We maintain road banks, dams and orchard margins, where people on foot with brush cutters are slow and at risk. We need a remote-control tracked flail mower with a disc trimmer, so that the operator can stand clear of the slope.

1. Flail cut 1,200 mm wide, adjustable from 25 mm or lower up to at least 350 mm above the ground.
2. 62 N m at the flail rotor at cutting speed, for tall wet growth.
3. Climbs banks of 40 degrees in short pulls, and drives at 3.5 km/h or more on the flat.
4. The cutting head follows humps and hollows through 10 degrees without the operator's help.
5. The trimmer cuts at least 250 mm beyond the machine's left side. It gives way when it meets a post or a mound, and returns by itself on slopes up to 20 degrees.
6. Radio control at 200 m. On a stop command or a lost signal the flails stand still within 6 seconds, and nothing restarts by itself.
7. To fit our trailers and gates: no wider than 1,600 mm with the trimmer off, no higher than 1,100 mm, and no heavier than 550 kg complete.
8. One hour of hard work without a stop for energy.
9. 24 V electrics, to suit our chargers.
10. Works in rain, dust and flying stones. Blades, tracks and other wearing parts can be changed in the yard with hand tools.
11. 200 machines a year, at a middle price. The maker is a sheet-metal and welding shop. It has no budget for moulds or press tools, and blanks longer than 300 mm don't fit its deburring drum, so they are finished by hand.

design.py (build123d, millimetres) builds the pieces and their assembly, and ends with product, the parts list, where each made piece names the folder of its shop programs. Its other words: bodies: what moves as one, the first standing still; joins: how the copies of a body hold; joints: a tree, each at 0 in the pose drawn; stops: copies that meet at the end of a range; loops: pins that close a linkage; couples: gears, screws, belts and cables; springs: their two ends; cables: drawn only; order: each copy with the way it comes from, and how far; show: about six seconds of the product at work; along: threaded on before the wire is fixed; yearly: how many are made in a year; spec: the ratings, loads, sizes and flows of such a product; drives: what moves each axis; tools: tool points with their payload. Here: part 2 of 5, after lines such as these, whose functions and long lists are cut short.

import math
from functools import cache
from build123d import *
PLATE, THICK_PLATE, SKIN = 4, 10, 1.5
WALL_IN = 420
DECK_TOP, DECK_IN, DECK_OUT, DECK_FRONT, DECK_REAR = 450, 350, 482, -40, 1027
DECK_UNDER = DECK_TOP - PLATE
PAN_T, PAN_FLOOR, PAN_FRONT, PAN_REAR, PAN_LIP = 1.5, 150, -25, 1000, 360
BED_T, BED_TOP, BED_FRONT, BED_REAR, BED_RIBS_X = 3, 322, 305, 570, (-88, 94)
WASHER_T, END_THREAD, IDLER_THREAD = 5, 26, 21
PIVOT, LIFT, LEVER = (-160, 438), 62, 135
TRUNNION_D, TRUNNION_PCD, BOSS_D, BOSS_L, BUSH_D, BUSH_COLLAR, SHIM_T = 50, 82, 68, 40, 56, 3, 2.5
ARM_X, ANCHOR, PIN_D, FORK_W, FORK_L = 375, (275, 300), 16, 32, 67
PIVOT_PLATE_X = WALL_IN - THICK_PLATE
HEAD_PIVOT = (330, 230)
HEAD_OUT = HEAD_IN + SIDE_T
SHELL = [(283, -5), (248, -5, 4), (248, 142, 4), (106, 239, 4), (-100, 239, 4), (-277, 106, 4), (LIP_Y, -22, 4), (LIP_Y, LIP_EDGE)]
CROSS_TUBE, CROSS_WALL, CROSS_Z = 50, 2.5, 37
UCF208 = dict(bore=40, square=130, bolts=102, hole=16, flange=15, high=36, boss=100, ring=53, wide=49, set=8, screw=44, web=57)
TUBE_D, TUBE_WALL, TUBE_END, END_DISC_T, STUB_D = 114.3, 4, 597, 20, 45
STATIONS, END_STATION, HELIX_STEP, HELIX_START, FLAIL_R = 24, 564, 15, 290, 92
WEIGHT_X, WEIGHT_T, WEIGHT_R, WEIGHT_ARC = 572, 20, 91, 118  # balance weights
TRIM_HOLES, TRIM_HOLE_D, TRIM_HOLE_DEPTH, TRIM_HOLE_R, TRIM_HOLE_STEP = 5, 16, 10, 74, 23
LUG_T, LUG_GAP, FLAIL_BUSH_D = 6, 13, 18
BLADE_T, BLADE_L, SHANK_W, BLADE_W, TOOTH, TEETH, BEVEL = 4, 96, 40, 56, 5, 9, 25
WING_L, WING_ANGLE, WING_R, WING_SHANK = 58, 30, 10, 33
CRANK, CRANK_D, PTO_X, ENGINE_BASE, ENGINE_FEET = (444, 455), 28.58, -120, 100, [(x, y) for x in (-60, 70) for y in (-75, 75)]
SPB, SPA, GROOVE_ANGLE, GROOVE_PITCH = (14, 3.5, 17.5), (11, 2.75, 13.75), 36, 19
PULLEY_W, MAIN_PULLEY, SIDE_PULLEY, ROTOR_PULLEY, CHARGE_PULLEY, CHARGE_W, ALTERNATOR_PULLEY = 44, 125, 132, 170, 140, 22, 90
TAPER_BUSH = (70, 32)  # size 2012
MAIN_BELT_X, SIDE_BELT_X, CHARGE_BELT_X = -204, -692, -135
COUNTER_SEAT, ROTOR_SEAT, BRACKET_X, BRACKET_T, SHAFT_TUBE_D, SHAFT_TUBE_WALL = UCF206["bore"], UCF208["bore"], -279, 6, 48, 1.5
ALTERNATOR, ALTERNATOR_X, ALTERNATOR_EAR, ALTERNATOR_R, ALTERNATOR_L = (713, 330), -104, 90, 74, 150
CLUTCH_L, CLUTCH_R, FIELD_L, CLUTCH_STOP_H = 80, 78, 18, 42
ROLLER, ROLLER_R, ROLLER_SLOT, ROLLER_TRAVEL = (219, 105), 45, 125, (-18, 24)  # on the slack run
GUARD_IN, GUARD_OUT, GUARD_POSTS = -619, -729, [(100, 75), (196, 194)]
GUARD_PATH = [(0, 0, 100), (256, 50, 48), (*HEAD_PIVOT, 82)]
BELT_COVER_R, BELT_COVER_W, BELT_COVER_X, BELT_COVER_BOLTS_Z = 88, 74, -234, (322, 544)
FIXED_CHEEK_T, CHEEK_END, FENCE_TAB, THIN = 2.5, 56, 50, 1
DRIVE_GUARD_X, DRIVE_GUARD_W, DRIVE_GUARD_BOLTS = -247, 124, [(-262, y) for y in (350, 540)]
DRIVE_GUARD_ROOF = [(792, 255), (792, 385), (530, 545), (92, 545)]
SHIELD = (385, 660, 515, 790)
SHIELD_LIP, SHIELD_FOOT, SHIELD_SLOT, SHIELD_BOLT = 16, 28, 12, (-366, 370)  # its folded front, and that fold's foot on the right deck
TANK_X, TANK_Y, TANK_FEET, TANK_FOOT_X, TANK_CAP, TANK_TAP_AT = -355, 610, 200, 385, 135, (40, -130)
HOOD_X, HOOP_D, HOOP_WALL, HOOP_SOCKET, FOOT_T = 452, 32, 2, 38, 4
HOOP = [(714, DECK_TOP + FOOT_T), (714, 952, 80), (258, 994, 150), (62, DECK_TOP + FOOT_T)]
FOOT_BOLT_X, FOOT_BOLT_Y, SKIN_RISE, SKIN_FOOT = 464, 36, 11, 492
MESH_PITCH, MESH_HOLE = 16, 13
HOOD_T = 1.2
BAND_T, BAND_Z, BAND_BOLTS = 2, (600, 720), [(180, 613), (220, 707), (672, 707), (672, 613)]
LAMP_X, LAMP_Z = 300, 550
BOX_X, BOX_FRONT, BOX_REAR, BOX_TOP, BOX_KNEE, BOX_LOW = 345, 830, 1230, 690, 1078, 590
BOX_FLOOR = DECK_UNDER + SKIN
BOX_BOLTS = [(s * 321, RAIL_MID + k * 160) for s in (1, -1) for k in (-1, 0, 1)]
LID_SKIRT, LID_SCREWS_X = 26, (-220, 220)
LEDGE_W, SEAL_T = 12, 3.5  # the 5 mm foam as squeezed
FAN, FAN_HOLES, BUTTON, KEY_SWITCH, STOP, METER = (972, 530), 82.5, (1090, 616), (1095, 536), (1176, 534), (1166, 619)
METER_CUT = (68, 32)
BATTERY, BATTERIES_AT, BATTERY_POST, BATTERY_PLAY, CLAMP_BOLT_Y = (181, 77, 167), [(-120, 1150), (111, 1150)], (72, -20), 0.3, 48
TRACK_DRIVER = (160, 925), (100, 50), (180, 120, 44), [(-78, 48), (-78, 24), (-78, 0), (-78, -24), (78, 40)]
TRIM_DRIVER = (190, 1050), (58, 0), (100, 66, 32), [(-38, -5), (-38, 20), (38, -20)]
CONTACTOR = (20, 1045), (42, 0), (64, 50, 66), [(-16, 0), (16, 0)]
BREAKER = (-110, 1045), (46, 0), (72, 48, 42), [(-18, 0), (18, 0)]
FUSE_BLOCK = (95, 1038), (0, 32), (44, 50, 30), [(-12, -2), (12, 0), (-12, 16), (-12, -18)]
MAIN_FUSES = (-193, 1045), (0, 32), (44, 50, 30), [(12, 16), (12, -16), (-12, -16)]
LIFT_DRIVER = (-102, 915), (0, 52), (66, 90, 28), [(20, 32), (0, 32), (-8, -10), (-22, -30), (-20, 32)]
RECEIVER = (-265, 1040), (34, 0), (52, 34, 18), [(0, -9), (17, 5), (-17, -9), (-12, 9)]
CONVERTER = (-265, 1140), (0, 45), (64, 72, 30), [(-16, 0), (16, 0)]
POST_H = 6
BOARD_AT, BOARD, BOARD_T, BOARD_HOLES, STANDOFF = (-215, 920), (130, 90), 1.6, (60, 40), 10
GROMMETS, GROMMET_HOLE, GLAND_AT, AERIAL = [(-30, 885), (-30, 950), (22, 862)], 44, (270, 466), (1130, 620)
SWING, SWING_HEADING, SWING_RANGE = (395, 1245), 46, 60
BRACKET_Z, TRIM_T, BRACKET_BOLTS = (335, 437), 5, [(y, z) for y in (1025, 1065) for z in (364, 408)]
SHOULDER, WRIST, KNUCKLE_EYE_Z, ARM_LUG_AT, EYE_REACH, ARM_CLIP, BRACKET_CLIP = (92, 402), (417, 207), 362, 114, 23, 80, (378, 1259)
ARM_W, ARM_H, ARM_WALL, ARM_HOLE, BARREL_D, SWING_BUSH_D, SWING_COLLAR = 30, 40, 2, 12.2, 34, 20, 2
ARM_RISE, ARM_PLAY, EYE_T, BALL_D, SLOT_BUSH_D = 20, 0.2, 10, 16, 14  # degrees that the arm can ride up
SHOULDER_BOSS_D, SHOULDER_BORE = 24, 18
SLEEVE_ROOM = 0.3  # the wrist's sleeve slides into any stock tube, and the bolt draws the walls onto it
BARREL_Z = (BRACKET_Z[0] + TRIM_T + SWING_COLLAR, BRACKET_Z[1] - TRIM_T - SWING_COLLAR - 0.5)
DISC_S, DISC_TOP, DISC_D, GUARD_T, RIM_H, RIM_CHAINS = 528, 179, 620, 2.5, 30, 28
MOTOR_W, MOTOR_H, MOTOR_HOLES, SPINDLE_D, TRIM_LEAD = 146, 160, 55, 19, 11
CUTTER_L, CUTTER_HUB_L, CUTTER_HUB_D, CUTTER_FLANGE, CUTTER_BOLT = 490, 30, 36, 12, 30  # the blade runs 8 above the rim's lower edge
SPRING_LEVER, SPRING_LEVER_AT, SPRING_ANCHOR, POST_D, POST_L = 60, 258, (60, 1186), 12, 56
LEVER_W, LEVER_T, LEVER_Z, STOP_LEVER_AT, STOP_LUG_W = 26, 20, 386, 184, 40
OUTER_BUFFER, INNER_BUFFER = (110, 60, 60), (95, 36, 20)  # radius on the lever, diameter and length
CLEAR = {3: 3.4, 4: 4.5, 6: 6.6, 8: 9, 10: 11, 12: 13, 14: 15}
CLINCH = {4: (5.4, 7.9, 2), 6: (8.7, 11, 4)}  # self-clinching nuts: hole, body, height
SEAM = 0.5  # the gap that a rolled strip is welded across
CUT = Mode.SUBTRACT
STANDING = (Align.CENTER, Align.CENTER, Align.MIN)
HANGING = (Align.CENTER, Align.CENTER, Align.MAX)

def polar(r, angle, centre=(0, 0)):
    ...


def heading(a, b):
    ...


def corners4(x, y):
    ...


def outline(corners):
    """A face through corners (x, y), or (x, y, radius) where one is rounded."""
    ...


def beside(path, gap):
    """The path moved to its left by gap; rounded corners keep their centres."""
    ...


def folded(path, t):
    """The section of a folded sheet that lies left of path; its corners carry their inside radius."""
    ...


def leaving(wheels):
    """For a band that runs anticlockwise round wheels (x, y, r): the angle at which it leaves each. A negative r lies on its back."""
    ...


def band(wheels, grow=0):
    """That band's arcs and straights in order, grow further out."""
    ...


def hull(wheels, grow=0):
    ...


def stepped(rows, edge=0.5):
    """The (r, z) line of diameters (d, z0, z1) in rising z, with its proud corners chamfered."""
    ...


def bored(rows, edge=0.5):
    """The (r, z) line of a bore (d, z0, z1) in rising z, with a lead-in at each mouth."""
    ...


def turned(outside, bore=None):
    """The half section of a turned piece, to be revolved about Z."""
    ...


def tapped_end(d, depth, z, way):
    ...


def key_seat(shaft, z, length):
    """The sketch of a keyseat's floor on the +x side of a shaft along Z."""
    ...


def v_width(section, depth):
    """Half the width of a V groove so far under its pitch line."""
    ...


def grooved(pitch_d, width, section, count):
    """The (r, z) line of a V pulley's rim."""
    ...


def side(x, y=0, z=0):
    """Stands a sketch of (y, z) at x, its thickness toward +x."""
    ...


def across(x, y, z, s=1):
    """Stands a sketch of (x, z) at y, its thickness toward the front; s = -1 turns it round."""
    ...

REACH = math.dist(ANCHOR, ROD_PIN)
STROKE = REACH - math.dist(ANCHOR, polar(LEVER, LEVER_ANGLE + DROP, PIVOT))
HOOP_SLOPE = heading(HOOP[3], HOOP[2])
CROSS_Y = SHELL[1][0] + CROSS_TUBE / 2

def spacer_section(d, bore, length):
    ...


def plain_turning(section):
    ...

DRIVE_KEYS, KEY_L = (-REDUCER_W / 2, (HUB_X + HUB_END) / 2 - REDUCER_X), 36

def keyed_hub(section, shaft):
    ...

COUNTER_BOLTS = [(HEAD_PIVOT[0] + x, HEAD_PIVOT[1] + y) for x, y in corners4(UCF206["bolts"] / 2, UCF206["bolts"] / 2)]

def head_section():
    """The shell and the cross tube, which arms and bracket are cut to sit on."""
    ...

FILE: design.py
def make_countershaft_bracket():
    with BuildPart() as bracket:
        with BuildSketch():
            add(hull([(*HEAD_PIVOT, 76), (*SHELL[3][:2], 11), (CROSS_Y, CROSS_Z + CROSS_TUBE / 2, 18)]))
            add(head_section(), mode=CUT)
            with Locations(HEAD_PIVOT):
                Circle(SHAFT_TUBE_D / 2 + 0.2, mode=CUT)
            with Locations(*COUNTER_BOLTS):
                Circle(CLEAR[10] / 2, mode=CUT)
        extrude(amount=BRACKET_T)
    return bracket.part


BOSS_X = PIVOT_PLATE_X - SHIM_T - 0.5 - BUSH_COLLAR - BOSS_L  # the shims are picked to suit the welded frame
ARM_BOSS = (stepped([(BOSS_D, 0, BOSS_L)]), bored([(BUSH_D, 0, BOSS_L)], 1))
PIVOT_BUSH = (stepped([(BUSH_D + 0.06, 0, BOSS_L), (BOSS_D - 2, BOSS_L, BOSS_L + BUSH_COLLAR)]), bored([(TRUNNION_D, 0, BOSS_L + BUSH_COLLAR)]))
# from the pivot plate's outer face; the countershaft passes through the right one
TRUNNION = (stepped([(TRUNNION_D - 0.25, BOSS_X - WALL_IN - 2, 0), (106, 0, THICK_PLATE)], 1), bored([(38, BOSS_X - WALL_IN - 2, THICK_PLATE / 2), (SHAFT_TUBE_D + 0.6, THICK_PLATE / 2, THICK_PLATE)]))
# the countershaft is covered from its bracket to the trunnion, and from there to its outer bearing, which keeps that tube in
INNER_TUBE, OUTER_TUBE = (-BRACKET_X + 2, BOSS_X - 4), (WALL_IN + THICK_PLATE / 2 + 0.5, HEAD_OUT)
CLIP_T, CLIP_GROOVE = 1.3, 12  # DIN 6799


def pin_section(grip):
    """A headed pin with a groove for its clip; the head stands on z = 0."""
    d, groove = PIN_D - 0.15, -grip - 0.2
    return [*stepped([(d, groove - 5, 0)], 0.8)[:2], (d / 2, groove - CLIP_T - 0.05), (CLIP_GROOVE / 2, groove - CLIP_T - 0.05), (CLIP_GROOVE / 2, groove), (d / 2, groove), (d / 2, 0), *stepped([(22, 0, 4)])]


ACTUATOR_PIN, SWING_PIN = pin_section(FORK_W), pin_section(BRACKET_Z[1] - BRACKET_Z[0])


def make_arm_boss():
    return plain_turning(ARM_BOSS)


def make_pivot_bush():
    return plain_turning(PIVOT_BUSH)


def make_trunnion():
    with BuildPart() as trunnion:
        revolve(turned(*TRUNNION), Axis.Z)
        with PolarLocations(TRUNNION_PCD / 2, 4, 45):
            Hole(CLEAR[10] / 2)
    return trunnion.part


def make_inner_shaft_tube():
    return make_ring(SHAFT_TUBE_D - 2 * SHAFT_TUBE_WALL, SHAFT_TUBE_D, INNER_TUBE[1] - INNER_TUBE[0])


def make_outer_shaft_tube():
    return make_ring(SHAFT_TUBE_D - 2 * SHAFT_TUBE_WALL, SHAFT_TUBE_D, OUTER_TUBE[1] - OUTER_TUBE[0])


def make_actuator_pin():
    return plain_turning((ACTUATOR_PIN,))


def make_actuator():
    """Bought. Its rear pin lies on Z, and it reaches toward -x."""
    with BuildPart() as case:
        extrude(outline([(-30, -17), (17, -17, 16), (17, 17, 16), (-30, 17)]), amount=FORK_W / 2, both=True)
        Box(48, 40, THICK_PLATE + 1, mode=CUT)
        Hole(PIN_D / 2)
        extrude(outline([(-85, -32, 8), (-28, -32, 8), (-28, 105, 8), (-85, 105, 8)]), amount=30, both=True)
        with Locations(Location(Plane((-78, 0, 0), z_dir=(-1, 0, 0)))):
            Cylinder(25, 214, align=STANDING)
            Cylinder(15.1, 214, align=STANDING, mode=CUT)
        with Locations(Location(Plane((-85, 70, 0), z_dir=(-1, 0, 0)))):
            Cylinder(29, 130, align=STANDING)
    return case.part


def make_actuator_rod():
    with BuildPart() as rod:
        extrude(outline([(-17, -17, 16), (FORK_L, -17), (FORK_L, 17), (-17, 17, 16)]), amount=FORK_W / 2, both=True)
        Box(2 * (FORK_L - 6), 40, THICK_PLATE + 1, mode=CUT)
        Hole(PIN_D / 2)
        with Locations(Location(Plane((FORK_L, 0, 0), z_dir=(1, 0, 0)))):
            Cylinder(15, REACH - STROKE - FORK_L - 80, align=STANDING)
    return rod.part


def make_bearing_housing(unit):
    """Bought. A four-bolt flange housing with its outer ring, on z = 0."""
    with BuildPart() as housing:
        with BuildSketch():
            RectangleRounded(unit["square"], unit["square"], (unit["square"] - unit["bolts"]) / 2)
        extrude(amount=unit["flange"])
        Cone(unit["boss"] / 2 + 3, unit["boss"] / 2 - 2, unit["high"], align=STANDING)
        with BuildSketch(), PolarLocations(0, 4, 45):  # webs toward the bolts
            add(outline([(0, -unit["boss"] / 2), (unit["web"], -12, 2), (unit["web"], 12, 2), (0, unit["boss"] / 2)]))
        extrude(amount=unit["flange"] + 4)
        with GridLocations(unit["bolts"], unit["bolts"], 2, 2):
            Hole(unit["hole"] / 2)
        Hole(unit["ring"] / 2 + 0.2)
        with Locations((0, 0, unit["high"])):
            Cylinder(unit["boss"] / 2 - 9, 7, align=HANGING, mode=CUT)
        with Locations((0, 0, unit["high"] - 7)):
            Cylinder(unit["boss"] / 2 - 8.4, 3.1, align=STANDING, mode=CUT)  # groove for an end cover
        with Locations(Location(Plane((*polar(unit["boss"] / 2 - 4, 90), unit["flange"] + 9), z_dir=(0, 1, 0)))):
            Cylinder(3.5, 15, align=STANDING)  # grease nipple
    return housing.part


def make_bearing_ring(unit):
    with BuildPart() as ring:
        with Locations((0, 0, 2)):
            Cylinder(unit["ring"] / 2, unit["wide"], align=STANDING)
        Hole(unit["bore"] / 2 + 0.01)
        with Locations(Location(Plane((0, 0, unit["screw"]), z_dir=(0, 1, 0)))):
            Cylinder(unit["set"] / 2, unit["ring"], align=STANDING, mode=CUT)
    return ring.part


def make_bearing_cap():
    r = UCF208["boss"] / 2 - 9
    with BuildPart() as cap:
        revolve(Plane.XZ * folded([(r, 0), (r, 36, 3), (0, 36)], 1.5), Axis.Z)
        revolve(Plane.XZ * outline([(r, 0), (r + 0.5, 2), (r + 0.5, 3), (r, 3)]), Axis.Z)  # snap bead
        revolve(Plane.XZ * outline([(r, 7), (r + 7, 7), (r + 7, 9), (r + 3, 9), (r + 3, 13, 1), (r, 13)]), Axis.Z)
        for angle in (135, 315):  # its two ears
            extrude(Plane.XZ.rotated((0, 0, angle)) * folded([(UCF208["web"] - 1, -10), (UCF208["web"] - 1, 10, 2), (r + 4, 10)], 2), amount=13, both=True)
    return cap.part


def chain_link(wire, long, wide):
    """One link about its middle, along Z, lying in the XZ plane; long and wide are inside."""
    r, half = (wide + wire) / 2, (long - wide) / 2
    path = Plane.XZ * hull([(0, -half, r), (0, half, r)]).outer_wire()
    return Solid.sweep(Face(Wire.make_circle(wire / 2, Plane(path @ 0, z_dir=path % 0))), path)


def make_curtain_chain():
    """Bought, DIN 5685 C. Its first link lies under the bolt, on the y axis; three more hang plumb."""
    link, step = chain_link(4, 32, 9), 32.4
    with BuildPart() as chain:
        with Locations((0, 0, -11.5)):
            add(link)
        with Locations(*(Location((0, 0, -29.5), (LIFT, 0, 0)) * Location((0, 0, -14.4 - step * k), (0, 0, 90 * (k + 1))) for k in range(3))):
            add(link)
    return chain.part


# ---------------------------------------------------------------- rotor
PULLEY_X = -SIDE_BELT_X - PULLEY_W / 2
DISC_X = TUBE_END - 6 - END_DISC_T
# from the middle of the machine
# Seats and shoulders are cut in line on the welded and straightened rotor; the shoulders centre it between the bearings within 0.5
SHOULDER_X, SEAT_D = HEAD_OUT + 1.5, ROTOR_SEAT - 0.02
LEFT_STUB, RIGHT_STUB = (stepped([(STUB_D, DISC_X - 8, SHOULDER_X), (SEAT_D, SHOULDER_X, end)], 0.6) for end in (PULLEY_X, PULLEY_X + PULLEY_W))
END_DISC = spacer_section(TUBE_D - 2 * TUBE_WALL - 0.1, STUB_D + 0.05, END_DISC_T)  # turned to suit each tube's bore
TRIM_HOLES_AT = [(*polar(TRIM_HOLE_R, (k - (TRIM_HOLES - 1) / 2) * TRIM_HOLE_STEP), WEIGHT_T) for k in range(TRIM_HOLES)]
FLAIL_BUSH = spacer_section(FLAIL_BUSH_D, 12.2, LUG_GAP)


def make_rotor_tube():
    with BuildPart() as tube:
        with BuildSketch():
            Circle(TUBE_D / 2)
            Circle(TUBE_D / 2 - TUBE_WALL, mode=CUT)
        extrude(amount=TUBE_END, both=True)
    return tube.part


def make_end_disc():
    return plain_turning(END_DISC)


def make_left_stub():
    return plain_turning((LEFT_STUB,))


def make_right_stub():
    with BuildPart() as stub:
        revolve(turned(RIGHT_STUB), Axis.Z)
        extrude(key_seat(ROTOR_SEAT, -SIDE_BELT_X, KEY_L), amount=ROTOR_SEAT, mode=CUT)
    return stub.part


def make_lug():
    with BuildPart() as lug:
        with BuildSketch():
            add(hull([(FLAIL_R, 0, 21), (30, 0, 32)]))
            Circle(TUBE_D / 2, mode=CUT)
            Rectangle(96, 100, mode=CUT)
            with Locations((FLAIL_R, 0)):
                Circle(6.2, mode=CUT)
        extrude(amount=LUG_T)
    return lug.part


def weight_blank():
    with BuildPart() as weight:
        with BuildSketch():
            Circle(WEIGHT_R)
            Circle(TUBE_D / 2, mode=CUT)
            add(outline([(0, 0), *(polar(2 * WEIGHT_R, k * WEIGHT_ARC / 2) for k in (-1, 0, 1))]), mode=Mode.INTERSECT)
        extrude(amount=WEIGHT_T)
    return weight.part


def make_balance_weight():
    """The double helix leaves a couple of 0.052 kg m2; two of these, opposite at the tube's ends, cancel it.
    The rotor is then spun with its flails and balanced in these two planes to grade G16: each hole is drilled more or less deep, as the machine reads."""
    with BuildPart() as weight:
        add(weight_blank())
        with Locations(*TRIM_HOLES_AT):
            Hole(TRIM_HOLE_D / 2, TRIM_HOLE_DEPTH)
    return weight.part


def make_flail_bush():
    return plain_turning(FLAIL_BUSH)


def toothed(start, tip):
    """A blade's outline from the shank at start to its tip, with teeth along both edges."""
    first, half = tip - TEETH * TOOTH - 2, BLADE_W / 2
    edge = [(start, SHANK_W / 2), (first - 9, SHANK_W / 2), *((first + k * TOOTH / 2, half - 2 * (k % 2)) for k in range(2 * TEETH + 1)), (tip, half)]
    return outline([*((x, -y) for x, y in edge), *edge[::-1]])


def blade_eye(length):
    with BuildSketch() as eye:
        Circle(SHANK_W / 2)
        Rectangle(length, SHANK_W, align=(Align.MIN, Align.CENTER))
        Circle(FLAIL_BUSH_D / 2 + 0.3, mode=CUT)
    return eye.sketch


EDGE_LAND = 0.6


def bevel(x, edge):
    """The section at x of what is ground off the top of a blade's edge at y = edge."""
    s, run = math.copysign(1, edge), BLADE_T / math.tan(math.radians(BEVEL))
    return Plane.YZ.offset(x) * outline([(edge, EDGE_LAND), (edge, EDGE_LAND + BLADE_T), (edge - s * run, EDGE_LAND + BLADE_T)])


def straight_blank():
    with BuildPart() as blade:
        with BuildSketch():
            add(blade_eye(25))
            add(toothed(25, BLADE_L))
        extrude(amount=BLADE_T)
    return blade.part


WING_EYE = Pos(0, 0, -WING_R) * Rot(0, -WING_ANGLE, 0) * Pos(-WING_SHANK, 0, WING_R)


def wing_blank():
    """The toothed wing lies flat from x = 0; the shank is bent down from it."""
    with BuildPart() as blade:
        extrude(toothed(0, WING_L), amount=BLADE_T)
        revolve(Plane.YZ * outline([(-SHANK_W / 2, 0), (SHANK_W / 2, 0), (SHANK_W / 2, BLADE_T), (-SHANK_W / 2, BLADE_T)]), Axis((0, 0, -WING_R), (0, -1, 0)), WING_ANGLE)
        extrude(WING_EYE * blade_eye(WING_SHANK), amount=BLADE_T)
    return blade.part


def sharpened(blank, tip):
    with BuildPart() as blade:
        add(blank)
        for s in (1, -1):
            extrude(bevel(0, s * BLADE_W / 2), amount=tip, dir=(1, 0, 0), mode=CUT)
    return blade.part


def make_straight_blade():
    return sharpened(straight_blank(), BLADE_L)


def make_wing_blade():
    return sharpened(wing_blank(), WING_L)


# ---------------------------------------------------------------- engine and belts
COUNTERSHAFT = stepped([(COUNTER_SEAT, -MAIN_BELT_X - PULLEY_W / 2, PULLEY_X + PULLEY_W)], 1)
COUNTER_KEYS = (-MAIN_BELT_X, -SIDE_BELT_X)
CHARGE_SHEAVE = (grooved(CHARGE_PULLEY, CHARGE_W, SPA, 1), bored([(CRANK_D + 0.02, 0, CHARGE_W)]))
ROLLER_W, ROLLER_SPACER_D = 50, 28
ROLLER_SPACER = spacer_section(ROLLER_SPACER_D, 12.2, -SIDE_BELT_X - ROLLER_W / 2 - HEAD_OUT)
GUARD_POST = stepped([(16, 0, -GUARD_OUT - HEAD_OUT)])
BELT_BACK = 6.5
# stock lengths: 1600, which the engine's slide fits from 1560 to 1640; 1320, which the roller fits from 1305 to 1345 and which has 40 of slack without it; and 957
MAIN_BELT = [(*PIVOT, MAIN_PULLEY / 2), (*CRANK, MAIN_PULLEY / 2)]
SIDE_BELT = [(0, 0, ROTOR_PULLEY / 2), (*ROLLER, -ROLLER_R - BELT_BACK), (*HEAD_PIVOT, SIDE_PULLEY / 2)]
CHARGE_BELT = [(*CRANK, CHARGE_PULLEY / 2), (*ALTERNATOR, ALTERNATOR_PULLEY / 2)]


def make_countershaft():
    with BuildPart() as shaft:
        revolve(turned(COUNTERSHAFT), Axis.Z)
        for z in COUNTER_KEYS:
            extrude(key_seat(COUNTER_SEAT, z, KEY_L), amount=COUNTER_SEAT, mode=CUT)
    return shaft.part


def taper_pulley(pitch_d, shaft):
    """Bought. Two screws draw its slit bush into the hub from the top, and so shut it on the shaft."""
    (bush, long), rim = TAPER_BUSH, pitch_d / 2 - SPB[2] - 2
    with BuildPart() as pulley:
        add(keyed_hub((grooved(pitch_d, PULLEY_W, SPB, 2), bored([(shaft, 0, PULLEY_W)])), shaft))
        Cylinder(rim, PULLEY_W - long, align=STANDING, mode=CUT)
        with BuildSketch(Plane.XY.offset(PULLEY_W)):
            Rectangle(bush / 2, 1.5, align=(Align.MAX, Align.CENTER))
        extrude(amount=-long, mode=CUT)
        for s in (1, -1):
            extrude(Pos(0, s * bush / 2) * hexagon(5.6, PULLEY_W), amount=-6, mode=CUT)
    return pulley.part


def make_countershaft_pulley():
    return taper_pulley(MAIN_PULLEY, COUNTER_SEAT)


def make_side_pulley():
    return taper_pulley(SIDE_PULLEY, COUNTER_SEAT)


def make_rotor_pulley():
    return taper_pulley(ROTOR_PULLEY, ROTOR_SEAT)


def make_charge_pulley():
    return keyed_hub(CHARGE_SHEAVE, CRANK_D)


def make_roller_spacer():
    return plain_turning(ROLLER_SPACER)


def make_guard_post():
    with BuildPart() as post:
        revolve(turned(GUARD_POST), Axis.Z)
        revolve(tapped_end(8, 18, GUARD_POST[-1][1], 1), Axis.Z, mode=CUT)
    return post.part


def make_guard_face():
    with BuildPart() as face:
        with BuildSketch():
            add(hull(GUARD_PATH, SKIN))
            with Locations(*GUARD_POSTS):
                Circle(CLEAR[8] / 2, mode=CUT)
        extrude(amount=SKIN)
    return face.part


def make_guard_band():
    seam = band(GUARD_PATH)[1]
    with BuildPart() as hoop:
        with BuildSketch():
            add(hull(GUARD_PATH, SKIN))
            add(hull(GUARD_PATH), mode=CUT)
            with Locations(Location(seam @ 0.5, leaving(GUARD_PATH)[0])):
                Rectangle(10, SEAM, mode=CUT)
        extrude(amount=GUARD_IN - GUARD_OUT)
    return hoop.part


def make_belt_cover():
    """One flange lies on the pan's front, the other on the hood."""
    (y, z), r, (low, high) = PIVOT, BELT_COVER_R, BELT_COVER_BOLTS_Z
    knee, end = (tuple(on_skin(0, k).position)[1:] for k in (z + r, high + 12))
    with BuildPart() as cover:
        extrude(folded([(PAN_FRONT, low - 14), (PAN_FRONT, z - r, 3), (y - r, z - r, r), (y - r, z + r, r), (*knee, 3), end], SKIN), amount=BELT_COVER_W)
        with Locations(*(side(BELT_COVER_X).inverse() * at for at in COVER_BOLTS)):
            Cylinder(CLEAR[6] / 2, 6, mode=CUT)
    return cover.part


def cheek_outline(*foot):
    """The side of the belt cover, up to the hood's front and down to foot."""
    (y, z), r = PIVOT, BELT_COVER_R + SKIN
    return outline([*foot, (y - r, z - r, r), (y - r, z + r, r), (CHEEK_END + 12, z + r, 2), (CHEEK_END, SKIN_FOOT, 2), (CHEEK_END, PAN_LIP + 2, 4)])


def make_belt_cheek():
    with BuildPart() as cheek:
        extrude(cheek_outline((PAN_FRONT - 2, PAN_LIP + 2), (PAN_FRONT - 2, PIVOT[1] - BELT_COVER_R - SKIN)), amount=SKIN)
    return cheek.part


def make_fixed_cheek():
    """Welded to the pan's front, it shuts the belt cover's outer side."""
    low = PIVOT[1] - BELT_COVER_R - SKIN
    with BuildPart() as cheek:
        with BuildSketch():
            add(cheek_outline((PAN_FRONT, PAN_LIP + 2), (PAN_FRONT, low - 60), (PAN_FRONT - 12, low - 60, 4), (PAN_FRONT - 70, low, 10)))
            with Locations(PIVOT):
                Circle(COUNTER_SEAT / 2 + 3, mode=CUT)
        extrude(amount=FIXED_CHEEK_T)
    return cheek.part


def make_belt_fence():
    """It shuts the main belt's inner side from the hood's front to the engine, and ties the pan's front to the bed."""
    (nose, top), end, front = DRIVE_GUARD_ROOF[-1], CRANK[0] - ENGINE_BASE - 22, PAN_FRONT + PAN_T + 2 * HOOD_T
    with BuildPart() as fence:
        extrude(outline([(front, PAN_LIP - FENCE_TAB), (BED_FRONT, BED_TOP - FENCE_TAB), (BED_FRONT, BED_TOP), (end, BED_TOP), (end, top - 4, 4), (nose, top - 4, 4), (CHEEK_END + 16, SKIN_FOOT - 4, 2),
                         (CHEEK_END + 2, SKIN_FOOT - 4, 2), (CHEEK_END + 2, PAN_LIP, 2), (front, PAN_LIP)]), amount=HOOD_T)
        extrude(flange((front, PAN_LIP), (front, PAN_LIP - FENCE_TAB), HOOD_T, 18), amount=FENCE_TAB, dir=(0, -1, 0))
    return fence.part


def flange(a, b, t, width):
    """A flange folded square along the edge a to b of a plate that stands on z = 0 and lies left of it: up for a positive width, else down."""
    path = [(0, 0), (2 * t, 0, t), (2 * t, width)] if width > 0 else [(2 * t, width), (2 * t, t, t), (0, t)]
    return Plane((*a, 0), (*polar(1, heading(a, b) - 90), 0), (*polar(-1, heading(a, b)), 0)) * folded(path, t)


def make_drive_guard():
    """Under the hood it covers main belt, clutch and charge belt from the outer side, from above and from behind."""
    foot = [(BED_FRONT + 10, BED_TOP + 2 * THIN), (BED_REAR - 10, BED_TOP + 2 * THIN)]
    with BuildPart() as guard:
        extrude(outline([*foot, (BED_REAR + 6, foot[1][1]), (BED_REAR + 40, DRIVE_GUARD_ROOF[0][1], 8), *DRIVE_GUARD_ROOF, (CHEEK_END + 16, SKIN_FOOT - 4, 2), (CHEEK_END - 6, SKIN_FOOT - 4, 2), (CHEEK_END - 6, 345, 8), (BED_FRONT - 30, 345, 8), (BED_FRONT, foot[0][1])]), amount=THIN)
        for a, b, width in (*((a, b, DRIVE_GUARD_W) for a, b in zip(DRIVE_GUARD_ROOF, DRIVE_GUARD_ROOF[1:])), (*foot, -26)):
            extrude(flange(polar(3, heading(a, b), a), b, THIN, width), amount=math.dist(a, b) - 6, dir=(*polar(1, heading(a, b)), 0))
        with Locations(*(Location((y, BED_TOP, x - DRIVE_GUARD_X), (90, 0, 0)) for x, y in DRIVE_GUARD_BOLTS)):
            Cylinder(CLEAR[6] / 2, 4, mode=CUT)
    return guard.part


def make_heat_shield():
    """It stands on the drive guard, between silencer and tank. Its front is folded out to a foot on the right deck, which keeps the guard upright."""
    front, rear, low, high = SHIELD
    web, sole, bolt = front - 2 * HOOD_T, DECK_TOP + 2 * HOOD_T, SHIELD_BOLT[0] - DRIVE_GUARD_X + HOOD_T
    inner, outer = bolt + SHIELD_FOOT / 2, bolt - SHIELD_FOOT / 2
    with BuildPart() as shield:
        extrude(outline([(front, low - 40), (rear - 50, low - 40, 20), (rear, low + 60, 20), (rear, high, 30), (front, high)]), amount=HOOD_T)
        extrude(flange((front, high), (front, low - 40), HOOD_T, -SHIELD_LIP), amount=high - low + 40, dir=(0, -1, 0))
        extrude(Plane.YZ.offset(web) * outline([(high, -SHIELD_LIP), (low - 40, -SHIELD_LIP), (sole + 6, inner, 4), (sole, inner), (sole, outer), (low - 40, outer, 20)]), amount=HOOD_T, dir=(1, 0, 0))
        extrude(Pos(0, 0, outer) * folded([(web + HOOD_T - SHIELD_FOOT, DECK_TOP), (web + HOOD_T, DECK_TOP, HOOD_T), (web + HOOD_T, sole + HOOD_T)], HOOD_T), amount=SHIELD_FOOT, dir=(0, 0, 1))
        with BuildSketch(Plane.XZ.offset(-DECK_TOP)):
            with Locations((SHIELD_BOLT[1], bolt)):
                SlotOverall(SHIELD_SLOT, CLEAR[6], rotation=90)
        extrude(amount=-HOOD_T, mode=CUT)
    return shield.part


def v_belt(wheels, section, ribs, back):
    """Bought. It lies on its pitch line about z = 0; two ribs are tied by a band."""
    deep, edges = 0.55 * section[2], band(wheels)
    top, profile = min(back, section[1] + 0.5), []
    for k in range(ribs):
        z = (k - (ribs - 1) / 2) * GROOVE_PITCH
        mouth, root = v_width(section, -top), v_width(section, deep)
        profile += [(top, z - mouth), (-deep, z - root), (-deep, z + root), (top, z + mouth)]
    if back > top:
        profile += [(back, profile[-1][1]), (back, profile[0][1])]
    start, way = edges[0] @ 0, edges[0] % 0
    with BuildPart() as belt:
        sweep(Plane(start, (way.Y, -way.X, 0), -way) * outline(profile), Wire(edges), is_frenet=False, binormal=None)
    return belt.part


def make_main_belt():
    return v_belt(MAIN_BELT, SPB, 2, BELT_BACK)


def make_side_belt():
    return v_belt(SIDE_BELT, SPB, 2, BELT_BACK)


def make_charge_belt():
    return v_belt(CHARGE_BELT, SPA, 1, SPA[1])


def make_roller():
    return plain_turning((stepped([(2 * ROLLER_R, 1, ROLLER_W - 1)], 1), bored([(26.4, 1, ROLLER_W - 1)])))


def make_roller_sleeve():
    return plain_turning(spacer_section(26, 12.1, ROLLER_W))


def make_engine():
    """Bought. A V-twin about its crankshaft: the power take-off face lies on z = 0, the fan toward +z, and y is up."""
    foot = BED_TOP - CRANK[1]
    with BuildPart() as engine:
        extrude(outline([(-ENGINE_BASE, foot), (ENGINE_BASE, foot), (ENGINE_BASE, foot + 30), (112, -60, 30), (112, 60, 40), (0, 135, 30), (-112, 60, 40), (-112, -60, 30), (-ENGINE_BASE, foot + 30)]), amount=240)
        for angle, z in ((45, 105), (135, 135)):
            with Locations(Location(Plane((0, 0, z), (0, 0, 1), (*polar(1, angle), 0)))):
                Cylinder(54, 250, align=STANDING)
                with Locations(*((0, 0, 125 + 16 * k) for k in range(7))):
                    Box(140, 130, 5)  # cooling fins
                with Locations((0, 0, 232)):
                    Box(150, 120, 36, align=STANDING)
                with Locations((0, 0, 268)):
                    Box(110, 84, 24, align=STANDING)  # rocker cover
        with BuildSketch(Plane.XY.offset(240)):  # fan shroud
            add(hull([(0, 22, 150), (170, 165, 50), (80, 250, 30), (-80, 250, 30), (-170, 165, 50)]))
        extrude(amount=95)
        with BuildSketch(Plane.XY.offset(335)):
            add(hull([(0, 14, 138), (75, 225, 30), (-75, 225, 30)]))
        extrude(amount=40)
        with Locations((0, 0, 375)):
            Cone(128, 112, 32, align=STANDING)  # fan grille
        with BuildSketch(Plane.XY.offset(407)):
            for r, mode in ((106, Mode.ADD), (94, CUT), (84, Mode.ADD), (72, CUT), (62, Mode.ADD), (44, CUT)):
                Circle(r, mode=mode)
            with PolarLocations(75, 8):
                Rectangle(80, 8, mode=CUT)
        extrude(amount=-14, mode=CUT)
        extrude(Pos(0, 0, 130) * outline([(-135, 255), (135, 255), (115, 385, 30), (-115, 385, 30)]), amount=220)  # air cleaner
        with Locations(Location(Plane((0, 275, -25), z_dir=(1, 0, 0)))):
            Cylinder(62, 380)  # silencer in its guard
        with Locations(Location(Plane((165, 280, -25), z_dir=(*polar(1, 45), 0)))):
            Cylinder(17, 150, align=STANDING)  # the tail pipe blows up and over the electrical box
            Cylinder(15, 150, align=STANDING, mode=CUT)
        with Locations(*((x, 215, -25) for x in (-140, 140))):
            Cylinder(17, 110, align=STANDING)
        with Locations((135, -25, 90)):
            Cylinder(38, 160, align=STANDING)  # starter
        Cylinder(17.7, 40, align=STANDING, mode=CUT)
        with Locations(*(Location(Plane((y, foot, x - PTO_X), z_dir=(0, 1, 0))) for x, y in ENGINE_FEET)):
            Cylinder(5, 26, align=STANDING, mode=CUT)
    return engine.part


CRANK_SHOULDER = PTO_X - CHARGE_BELT_X - CHARGE_W / 2
CRANK_END, CRANK_KEY = CRANK_SHOULDER + CHARGE_W + CLUTCH_L - 1, 90


def make_crankshaft():
    with BuildPart() as crank:
        revolve(turned(stepped([(35, -39.8, CRANK_SHOULDER), (CRANK_D, CRANK_SHOULDER, CRANK_END)])), Axis.Z)
        revolve(tapped_end(12, END_THREAD, CRANK_END, 1), Axis.Z, mode=CUT)
        extrude(key_seat(CRANK_D, (CRANK_SHOULDER + CRANK_END) / 2, CRANK_KEY), amount=CRANK_D, mode=CUT)
    return crank.part


def make_clutch():
    """Bought. The clutch's hub, rotor, armature and pulley."""
    drum = CLUTCH_L - PULLEY_W
    rim = [(r, z + drum) for r, z in grooved(MAIN_PULLEY, PULLEY_W, SPB, 2)[1:]]
    return keyed_hub(([(28, 0), (28, 1.8), (22, 1.8), (22, FIELD_L + 0.2), (CLUTCH_R, FIELD_L + 0.2), (CLUTCH_R, drum - 3), (rim[0][0], drum), *rim], bored([(CRANK_D + 0.02, 0, CLUTCH_L)])), CRANK_D)


def make_clutch_field():
    """Bought. Its coil and brake; the fork straddles the stop on the bed, with play for the engine's slide."""
    reach = CRANK[1] - BED_TOP - CLUTCH_STOP_H + 14
    with BuildPart() as field:
        with Locations((0, 0, 2)):
            Cylinder(CLUTCH_R - 4, FIELD_L - 2, align=STANDING)
        with BuildSketch(Plane.XY.offset(FIELD_L - PLATE)):
            add(outline([(-30, 0), (-18, -reach, 4), (18, -reach, 4), (30, 0)]))
            with Locations((0, -reach)):
                SlotOverall(40, BRACKET_T + 3, rotation=90, mode=CUT)
        extrude(amount=PLATE)
        Hole(22.2)
    return field.part


def make_alternator():
    body = ALTERNATOR_L - 24
    with BuildPart() as case:
        Cylinder(ALTERNATOR_R, body, align=STANDING)
        extrude(hull([(0, -ALTERNATOR_EAR, 14), (30, 0, 30), (0, ALTERNATOR_EAR, 14), (-30, 0, 30)]), amount=18)
        with Locations((0, 0, body)):
            Cone(ALTERNATOR_R - 6, ALTERNATOR_R - 14, 24, align=STANDING)
        with Locations((0, 0, 30)), PolarLocations(ALTERNATOR_R, 18):
            Box(6, 8, 60, align=STANDING, mode=CUT)
        Cylinder(22, 14, align=HANGING)
        Cylinder(8.7, 80, mode=CUT)
        with Locations((0, -ALTERNATOR_EAR), (0, ALTERNATOR_EAR)):
            Hole(5)
    return case.part


def make_alternator_rotor():
    mid = CHARGE_BELT_X - ALTERNATOR_X
    rim = [(r, z + mid - CHARGE_W / 2) for r, z in grooved(ALTERNATOR_PULLEY, CHARGE_W, SPA, 1)]
    return plain_turning(([*rim, (8.5, rim[-1][1]), (8.5, 39.8)],))


def make_fuel_tank():
    with BuildPart() as tank:
        Box(140, 360, 292, align=STANDING)
        fillet(tank.edges(), 20)
        with BuildSketch():
            with Locations((-TANK_FOOT_X - TANK_X, 0)):
                RectangleRounded(40, 2 * TANK_FEET + 28, 8)
                with Locations((0, -TANK_FEET), (0, TANK_FEET)):
                    Circle(CLEAR[6] / 2, mode=CUT)
        extrude(amount=3)
        with Locations((0, TANK_CAP, 292)):  # behind the hood, in the open
            Cylinder(24, 14, align=STANDING)
            with Locations((0, 0, 14)):
                Cylinder(34, 20, align=STANDING)
        with Locations((*TANK_TAP_AT, 0)):
            Cylinder(9, 30, align=HANGING)  # tap
    return tank.part


# ---------------------------------------------------------------- hood
HOOP_LINE = [(HOOP[0][0], DECK_TOP + 1), *HOOP[1:3], polar(-7, HOOP_SLOPE, HOOP[3])]  # its ends stand in the feet

def make_hoop():
    path = Wire([edge for edge in outline(HOOP_LINE).edges() if edge.bounding_box().max.Y > HOOP[0][1]])
    with BuildPart() as hoop:
        with BuildSketch(Plane((*HOOP_LINE[0], 0), z_dir=(0, 1, 0))):
            Circle(HOOP_D / 2)
            Circle(HOOP_D / 2 - HOOP_WALL, mode=CUT)
        sweep(path=path)
    return hoop.part


def make_hood_foot():
    with BuildPart() as foot:
        with BuildSketch():
            RectangleRounded(50, 2 * FOOT_BOLT_Y + 26, 8)
            with Locations(*((FOOT_BOLT_X - HOOD_X, k * FOOT_BOLT_Y) for k in (-1, 1))):
                Circle(CLEAR[8] / 2, mode=CUT)
            SlotOverall(HOOP_SOCKET, HOOP_D + 0.2, rotation=90, mode=CUT)
        extrude(amount=FOOT_T)
    return foot.part


SKIN_LINE = beside(HOOP, -SKIN_RISE - HOOD_T)


def on_skin(x, z):
    """A place on the hood's sloping front, its axis outward."""
    y = SKIN_LINE[3][0] + (z - SKIN_LINE[3][1]) / math.tan(math.radians(HOOP_SLOPE))
    return Location(Plane((x, y, z), (1, 0, 0), (0, *polar(1, HOOP_SLOPE + 90))))


def make_hood_skin():
    half = HOOD_X - math.sqrt((HOOP_D / 2) ** 2 - SKIN_RISE ** 2)
    rear = polar(95, heading(SKIN_LINE[1], SKIN_LINE[2]), SKIN_LINE[1])
    front = tuple(on_skin(0, SKIN_FOOT).position)[1:]
    with BuildPart() as skin:
        extrude(Plane.YZ * folded([rear, (*SKIN_LINE[2][:2], SKIN_LINE[2][2] - HOOD_T), front], HOOD_T), amount=half, both=True)
        with Locations(on_skin(MAIN_BELT_X, SKIN_FOOT)):
            Box(54, 2 * 33, 6, mode=CUT)  # way for the belt, under its cover
        with Locations(*COVER_BOLTS[2:]):
            Cylinder(CLINCH[6][0] / 2, 8, mode=CUT)
        with Locations(*(on_skin(s * LAMP_X, LAMP_Z) for s in (1, -1))):
            Cylinder(CLEAR[10] / 2, 6, mode=CUT)
    return skin.part


def mesh_outline():
    inner = beside(HOOP, HOOP_D / 2)
    foot = HOOP[3][0] + HOOP_D / 2 / math.sin(math.radians(HOOP_SLOPE))
    return [*inner[:3], (foot, HOOP[3][1])]


@cache
def mesh_holes():
    """The middles of the hexagonal holes, row by row."""
    field = outline(mesh_outline()).outer_wire().offset_2d(-MESH_HOLE / 2 - 3)
    box, rim = field.bounding_box(), [tuple(field @ (k / 200))[:2] for k in range(201)]

    def inside(p):
        return sum((a[1] > p[1]) != (b[1] > p[1]) and p[0] < a[0] + (p[1] - a[1]) * (b[0] - a[0]) / (b[1] - a[1]) for a, b in zip(rim, rim[1:])) % 2

    rise = MESH_PITCH * math.sqrt(3) / 2
    rows = [[(box.max.X - 0.1 - MESH_PITCH * (i + j % 2 / 2), box.min.Y + 1.5 + j * rise) for i in range(int(box.size.X / MESH_PITCH) + 1)] for j in range(int(box.size.Y / rise) + 1)]
    return [[p for p in row if inside(p) and all(math.dist(p, bolt) > 15 for bolt in BAND_BOLTS)] for row in rows]


def make_mesh_side():
    hexagon = [polar(MESH_HOLE / math.sqrt(3), 30 + 60 * k) for k in range(6)]
    holes = [Wire.make_polygon([(x + u, y + v) for u, v in hexagon]) for row in mesh_holes() for x, y in row]
    holes += [Wire.make_circle(CLEAR[6] / 2, Plane((*bolt, 0))) for bolt in BAND_BOLTS]
    with BuildPart() as mesh:
        extrude(Face(outline(mesh_outline()).outer_wire(), holes), amount=SKIN, dir=(0, 0, 1), clean=False)
    return mesh.part


def make_side_band():
    (rear, _), *_, (foot, z0) = mesh_outline()
    front = [(foot + 2 + (z - z0) / math.tan(math.radians(HOOP_SLOPE)), z, 2) for z in BAND_Z]
    with BuildPart() as strip:
        with BuildSketch():
            add(outline([front[0], *((rear - 2, z, 2) for z in BAND_Z), front[1]]))
            with Locations(*BAND_BOLTS):
                Circle(CLEAR[6] / 2, mode=CUT)
        extrude(amount=BAND_T)
    return strip.part


def make_lamp():
    """Bought. Its hollow stud goes through the hood along -z; the lens looks level."""
    with BuildPart() as lamp:
        Cylinder(12, 14, align=STANDING)
        Cylinder(5, 16, align=HANGING)
        revolve(Location((0, 0, 14), (90 - HOOP_SLOPE, 0, 0)) * turned([(18, -4), (36, 8), (45, 26), (47, 28), (47, 42), (41, 42), (41, 39)]), Axis((0, 0, 14), (0, *polar(1, 180 - HOOP_SLOPE))))
    return lamp.part


# ---------------------------------------------------------------- electrical box
BOX_IN = BOX_X - SKIN
BOX_ROOF = [(BOX_REAR, BOX_TOP), (BOX_KNEE, BOX_TOP), (BOX_FRONT, BOX_LOW)]
MODULES = [TRACK_DRIVER, TRIM_DRIVER, LIFT_DRIVER, CONTACTOR, BREAKER, FUSE_BLOCK, MAIN_FUSES, RECEIVER, CONVERTER]
BATTERY_TOP = BOX_FLOOR + SKIN + BATTERY[2]
CLAMP_BOLTS = [(x, y + k * CLAMP_BOLT_Y) for x, y in BATTERIES_AT for k in (-1, 1)]
MODULE_SCREWS = [(x + u, y + v) for (x, y), half, _, _ in MODULES for u, v in corners4(*half)]
BOARD_SCREWS = [(BOARD_AT[0] + u, BOARD_AT[1] + v) for u, v in corners4(*BOARD_HOLES)]
LID_SCREWS = [(x, y, z) for y, z in ((BOX_FRONT, BOX_LOW - 17), (BOX_REAR, BOX_TOP - 15)) for x in LID_SCREWS_X]
FAN_SCREWS = [(FAN[0] + u, FAN[1] + v) for u, v in corners4(FAN_HOLES / 2, FAN_HOLES / 2)]
FOOT_H = 3


def make_box_body():
    with BuildPart() as box:
        extrude(Plane.YZ * folded([(BOX_FRONT, BOX_LOW - 3), (BOX_FRONT, DECK_UNDER, SKIN), (BOX_REAR, DECK_UNDER, SKIN), (BOX_REAR, BOX_TOP - 2)], SKIN), amount=BOX_IN, both=True)
        with BuildSketch(Plane.XY.offset(DECK_UNDER)):
            for d, places in ((CLEAR[6], BOX_BOLTS + CLAMP_BOLTS), (CLINCH[4][0], MODULE_SCREWS), (4.2, BOARD_SCREWS), (GROMMET_HOLE, GROMMETS)):
                with Locations(*places):
                    Circle(d / 2)
        extrude(amount=SKIN, mode=CUT)
        with Locations(*(across(*screw) for screw in LID_SCREWS)):
            Cylinder(CLINCH[4][0] / 2, 6, mode=CUT)
        with Locations(across(GLAND_AT[0], BOX_REAR, GLAND_AT[1])):
            Cylinder(10.2, 6, mode=CUT)
    return box.part


def box_end():
    return outline([(BOX_FRONT, DECK_UNDER, 3), (BOX_REAR, DECK_UNDER, 3), (*BOX_ROOF[0], 2), (*BOX_ROOF[1], 2), (*BOX_ROOF[2], 2)])


def fan_grille():
    with BuildSketch() as slots:
        with Locations(FAN), PolarLocations(0, 16):
            add(outline([(18, -1.6, 1), (46, -4.5, 2), (46, 4.5, 2), (18, 1.6, 1)]))
    return slots.sketch


def make_box_panel():
    with BuildPart() as panel:
        with BuildSketch():
            add(box_end())
            add(fan_grille(), mode=CUT)
            with Locations(*FAN_SCREWS):
                Circle(CLEAR[4] / 2, mode=CUT)
            with Locations(BUTTON, KEY_SWITCH, STOP):
                Circle(11.2, mode=CUT)  # 22 mm panel devices, IEC 60947-5-1
            with Locations(METER):
                Rectangle(*METER_CUT, mode=CUT)
        extrude(amount=SKIN)
    return panel.part


def make_box_end():
    with BuildPart() as end:
        with BuildSketch():
            add(box_end())
            add(fan_grille(), mode=CUT)
            with Locations(*FAN_SCREWS):
                Circle(CLEAR[4] / 2, mode=CUT)
            with Locations(AERIAL):
                Circle(CLEAR[10] / 2, mode=CUT)
        extrude(amount=SKIN)
    return end.part


def make_box_lid():
    top, rear, out = BOX_TOP + SKIN, BOX_REAR + SKIN, BOX_X + 2 + SKIN
    roof = beside([(BOX_REAR, BOX_TOP - LID_SKIRT), *((*corner, 2) for corner in BOX_ROOF), (BOX_FRONT, BOX_LOW - LID_SKIRT - 2)], -SKIN)
    skirt = (BOX_KNEE + 12, BOX_REAR - 4)
    with BuildPart() as lid:
        extrude(Plane.YZ * folded([roof[0], *((*corner[:2], SKIN) for corner in roof[1:4]), roof[4]], SKIN), amount=BOX_X, both=True)
        extrude(Plane.XZ.offset(-skirt[0]) * folded([(out, BOX_TOP - LID_SKIRT), (out, top, SKIN), (-out, top, SKIN), (-out, BOX_TOP - LID_SKIRT)], SKIN), amount=skirt[1] - skirt[0], dir=(0, 1, 0))
        with Locations(*(across(*screw) for screw in LID_SCREWS)):
            Cylinder(CLEAR[4] / 2 + 0.2, 6, mode=CUT)
    return lid.part


def under_lid(gap, t):
    """The section of a strip that follows the roof, gap under the lid."""
    (rear, top), knee, front = BOX_ROOF
    return folded(beside([(rear - 4, top), (*knee, gap + 2), polar(-4, heading(knee, front), front)], gap), t)


def make_lid_ledge():
    with BuildPart() as ledge:
        extrude(under_lid(SEAL_T, SKIN), amount=LEDGE_W)
    return ledge.part


def make_lid_seal():
    with BuildPart() as seal:
        extrude(under_lid(0, SEAL_T), amount=LEDGE_W - 2)
    return seal.part


def make_air_filter():
    """Bought. A foam mat in a frame, behind the inlet's slots."""
    with BuildPart() as frame:
        with BuildSketch():
            RectangleRounded(98, 98, 6)
            with GridLocations(FAN_HOLES, FAN_HOLES, 2, 2):
                Circle(CLEAR[4] / 2, mode=CUT)
        extrude(amount=2)
        Cylinder(47, 10, align=STANDING)
    return frame.part


def make_battery_tray():
    with BuildPart() as tray:
        for plane, inside, wide in ((Plane.XZ, BATTERY[0], 60), (Plane.YZ, BATTERY[1], 150)):
            x = inside / 2 + BATTERY_PLAY + SKIN
            extrude(plane * folded([(-x, 20), (-x, 0, SKIN), (x, 0, SKIN), (x, 20)], SKIN), amount=wide / 2, both=True)
    return tray.part


def make_battery_clamp():
    with BuildPart() as clamp:
        with BuildSketch():
            RectangleRounded(36, 2 * CLAMP_BOLT_Y + 22, 6)
            with Locations((0, -CLAMP_BOLT_Y), (0, CLAMP_BOLT_Y)):
                Circle(CLEAR[6] / 2, mode=CUT)
        extrude(amount=PLATE)
    return clamp.part


def make_battery():
    with BuildPart() as battery:
        Box(*BATTERY, align=STANDING)
        chamfer(battery.edges(), 1.5)
        with Locations(*((s * BATTERY_POST[0], BATTERY_POST[1], BATTERY[2]) for s in (1, -1))):
            Cylinder(7, POST_H, align=STANDING)
    return battery.part


def module(unit, fins=0):
    """A bought unit's case on a foot plate with its screw holes, and its terminals on top."""
    _, (u, v), (long, wide, high), posts = unit
    with BuildPart() as case:
        with BuildSketch():
            RectangleRounded(max(2 * u + 14, long), max(2 * v + 14, wide), 3)
            with Locations(*corners4(u, v)):
                Circle(CLEAR[4] / 2, mode=CUT)
        extrude(amount=FOOT_H)
        Box(long, wide, high, align=STANDING)
        with Locations(*((x, y, high) for x, y in posts)):
            Cylinder(7 if fins else 5, POST_H, align=STANDING)
        if fins:
            with Locations((0, 0, high)), GridLocations(1, (wide - 3) / (fins - 1), 1, fins):
                Box(long - 50, 3, 12, align=STANDING)
    return case.part


def make_track_driver():
    return module(TRACK_DRIVER, 9)


def make_trimmer_driver():
    return module(TRIM_DRIVER, 6)


def make_contactor():
    return module(CONTACTOR)


def make_breaker():
    return module(BREAKER)


def make_fuse_block():
    return module(FUSE_BLOCK)


def make_main_fuses():
    return module(MAIN_FUSES)


def make_lift_driver():
    return module(LIFT_DRIVER)


def make_aerial():
    return plain_turning(([(5, -16), (5, 0), (23, 0), (23, 10), (18, 15)],))


def make_receiver():
    return module(RECEIVER)


def make_converter():
    return module(CONVERTER)


def make_relay_board():
    with BuildPart() as board:
        with BuildSketch():
            Rectangle(*BOARD)
            with Locations(*corners4(*BOARD_HOLES)):
                Circle(1.6, mode=CUT)
        extrude(amount=BOARD_T)
    return board.part


def make_fan():
    with BuildPart() as fan:
        with BuildSketch():
            RectangleRounded(92, 92, 5)
            Circle(44, mode=CUT)
            Circle(17)
            with PolarLocations(30, 7):
                Rectangle(32, 9, rotation=25)
            with GridLocations(FAN_HOLES, FAN_HOLES, 2, 2):
                Circle(CLEAR[4] / 2, mode=CUT)
        extrude(amount=25)
    return fan.part


def panel_device(front):
    """A bought 22 mm device on a panel's face at z = 0; front is its (r, z) line outside."""
    return plain_turning(([(9.5, -42), (9.5, -14), (11, -14), (11, 0), *front],))


def make_lamp_button():
    return panel_device([(15, 0), (15, 11), (12.5, 17), (8, 19)])


def make_key_switch():
    with BuildPart() as switch:
        add(panel_device([(20, 0), (20, 8), (18, 10), (17, 36), (14, 39)]))
        with Locations((0, 0, 39)):
            Box(4, 22, 20, align=STANDING)
    return switch.part


def make_stop_button():
    return panel_device([(14, 0), (14, 14), (9, 14), (9, 22), (20, 24), (20, 33), (14, 38)])


def make_stop_guard():
    with BuildPart() as guard:
        revolve(turned([(30, 0), (35, 44)], [(11.2, 0), (11.2, 2), (28, 2), (33, 44)]), Axis.Z)
        with Locations(Location((0, 0, 46), (0, 90, 0))):
            Cylinder(29, 90, mode=CUT)  # finger ways
    return guard.part


def make_voltmeter():
    long, high = METER_CUT
    with BuildPart() as meter:
        Box(long + 6, high + 6, 3, align=STANDING)
        Box(long - 0.4, high - 0.4, 24, align=HANGING)
        with Locations((0, 0, 3)):
            Box(long - 8, high - 10, 1, mode=CUT)
        with Locations(*((x, 9 - high / 2, 2) for x in (0, 18))):
            Cylinder(3, 1.5, align=STANDING)  # its two keys
        for s in (1, -1):  # spring catches
            extrude(Plane.XZ * outline([(s * (long / 2 - 1), -SKIN), (s * (long / 2 + 0.5), -SKIN), (s * (long / 2 - 0.3), -12), (s * (long / 2 - 1), -12)]), amount=5, both=True)
            with Locations((s * (long / 2 - 2.2), 0, -0.5)):
                Box(2, high, 19, align=HANGING, mode=CUT)
    return meter.part


def make_grommet():
    r = GROMMET_HOLE / 2
    return plain_turning(([(r + 1.5, -3), (r + 2, 0), (r, 0), (r, SKIN), (r + 4, SKIN), (r + 3, SKIN + 3)], [(r - 4, -3), (r - 4, SKIN + 3)]))


def make_gland():
    with BuildPart() as gland:
        with BuildSketch():
            RegularPolygon(12, 6, major_radius=False)
        extrude(amount=22)
        Cylinder(10, 10, align=HANGING)
        Hole(TRIM_LEAD / 2)  # its seal closed on the lead
    return gland.part


# ---------------------------------------------------------------- trimmer
ARM_SLOPE, ARM_L = heading(SHOULDER, WRIST), math.dist(SHOULDER, WRIST)
KNUCKLE_EYE = (BARREL_D / 2 + EYE_REACH, KNUCKLE_EYE_Z)
ARM_EYE = polar(ARM_H / 2 + EYE_REACH, ARM_SLOPE - 90, polar(ARM_LUG_AT, ARM_SLOPE, SHOULDER))
BUCKLE_L = math.dist(KNUCKLE_EYE, ARM_EYE)
DISC_EYE = (ARM_EYE[0] + math.sqrt(BUCKLE_L ** 2 - (ARM_EYE[1] - DISC_TOP - EYE_REACH) ** 2), DISC_TOP + EYE_REACH)
ARM_CLIP_AT = Location((ARM_CLIP, ARM_H / 2, 6), (-90, 0, 0))
BARREL_L = BARREL_Z[1] - BARREL_Z[0]
BARREL = (stepped([(BARREL_D, 0, BARREL_L)]), bored([(SWING_BUSH_D, 0, BARREL_L)]))
SWING_BUSH = (stepped([(SWING_BUSH_D + 0.04, -20, 0), (30, 0, SWING_COLLAR)], 0.4), bored([(PIN_D, -20, SWING_COLLAR)], 0.3))
RISEN_EYE = polar(math.dist(SHOULDER, ARM_EYE), heading(SHOULDER, ARM_EYE) + ARM_RISE, SHOULDER)
EYE_SLOT = RISEN_EYE[0] - math.sqrt(BUCKLE_L ** 2 - (RISEN_EYE[1] - KNUCKLE_EYE_Z) ** 2) - KNUCKLE_EYE[0]
# each buffer's foot, with its axis toward the lever
BUFFERS_AT = [Location(Plane((*polar(LEVER_W / 2 + long, angle + way, polar(r, angle, SWING)), LEVER_Z + LEVER_T / 2), (0, 0, 1), (*polar(-1, angle + way), 0)))
              for (r, _, long), angle, way in ((OUTER_BUFFER, STOP_LEVER_AT, -90), (INNER_BUFFER, STOP_LEVER_AT + SWING_RANGE, 90))]
SPRING_POST = stepped([(POST_D, 0, POST_L - 4), (16, POST_L - 4, POST_L)], 0.4)
ARM_SLEEVE = spacer_section(22, ARM_HOLE, ARM_W - 2 * ARM_WALL - SLEEVE_ROOM)
SHOULDER_BOSS = spacer_section(SHOULDER_BOSS_D - 0.1, SHOULDER_BORE, ARM_W)
SHOULDER_SLEEVE = spacer_section(SHOULDER_BORE - 0.1, ARM_HOLE, ARM_W + 2 * ARM_PLAY)
SLOT_BUSH = spacer_section(SLOT_BUSH_D, 10.5, TRIM_T + 2 * ARM_PLAY)
CUTTER_SEAT = CUTTER_HUB_L - CUTTER_FLANGE
CUTTER_HUB = (stepped([(CUTTER_HUB_D, 0, CUTTER_SEAT), (80, CUTTER_SEAT, CUTTER_HUB_L)]), bored([(SPINDLE_D, 0, CUTTER_HUB_L)]))
SPINDLE_SHOULDER, SPINDLE_KEY = 8, 22
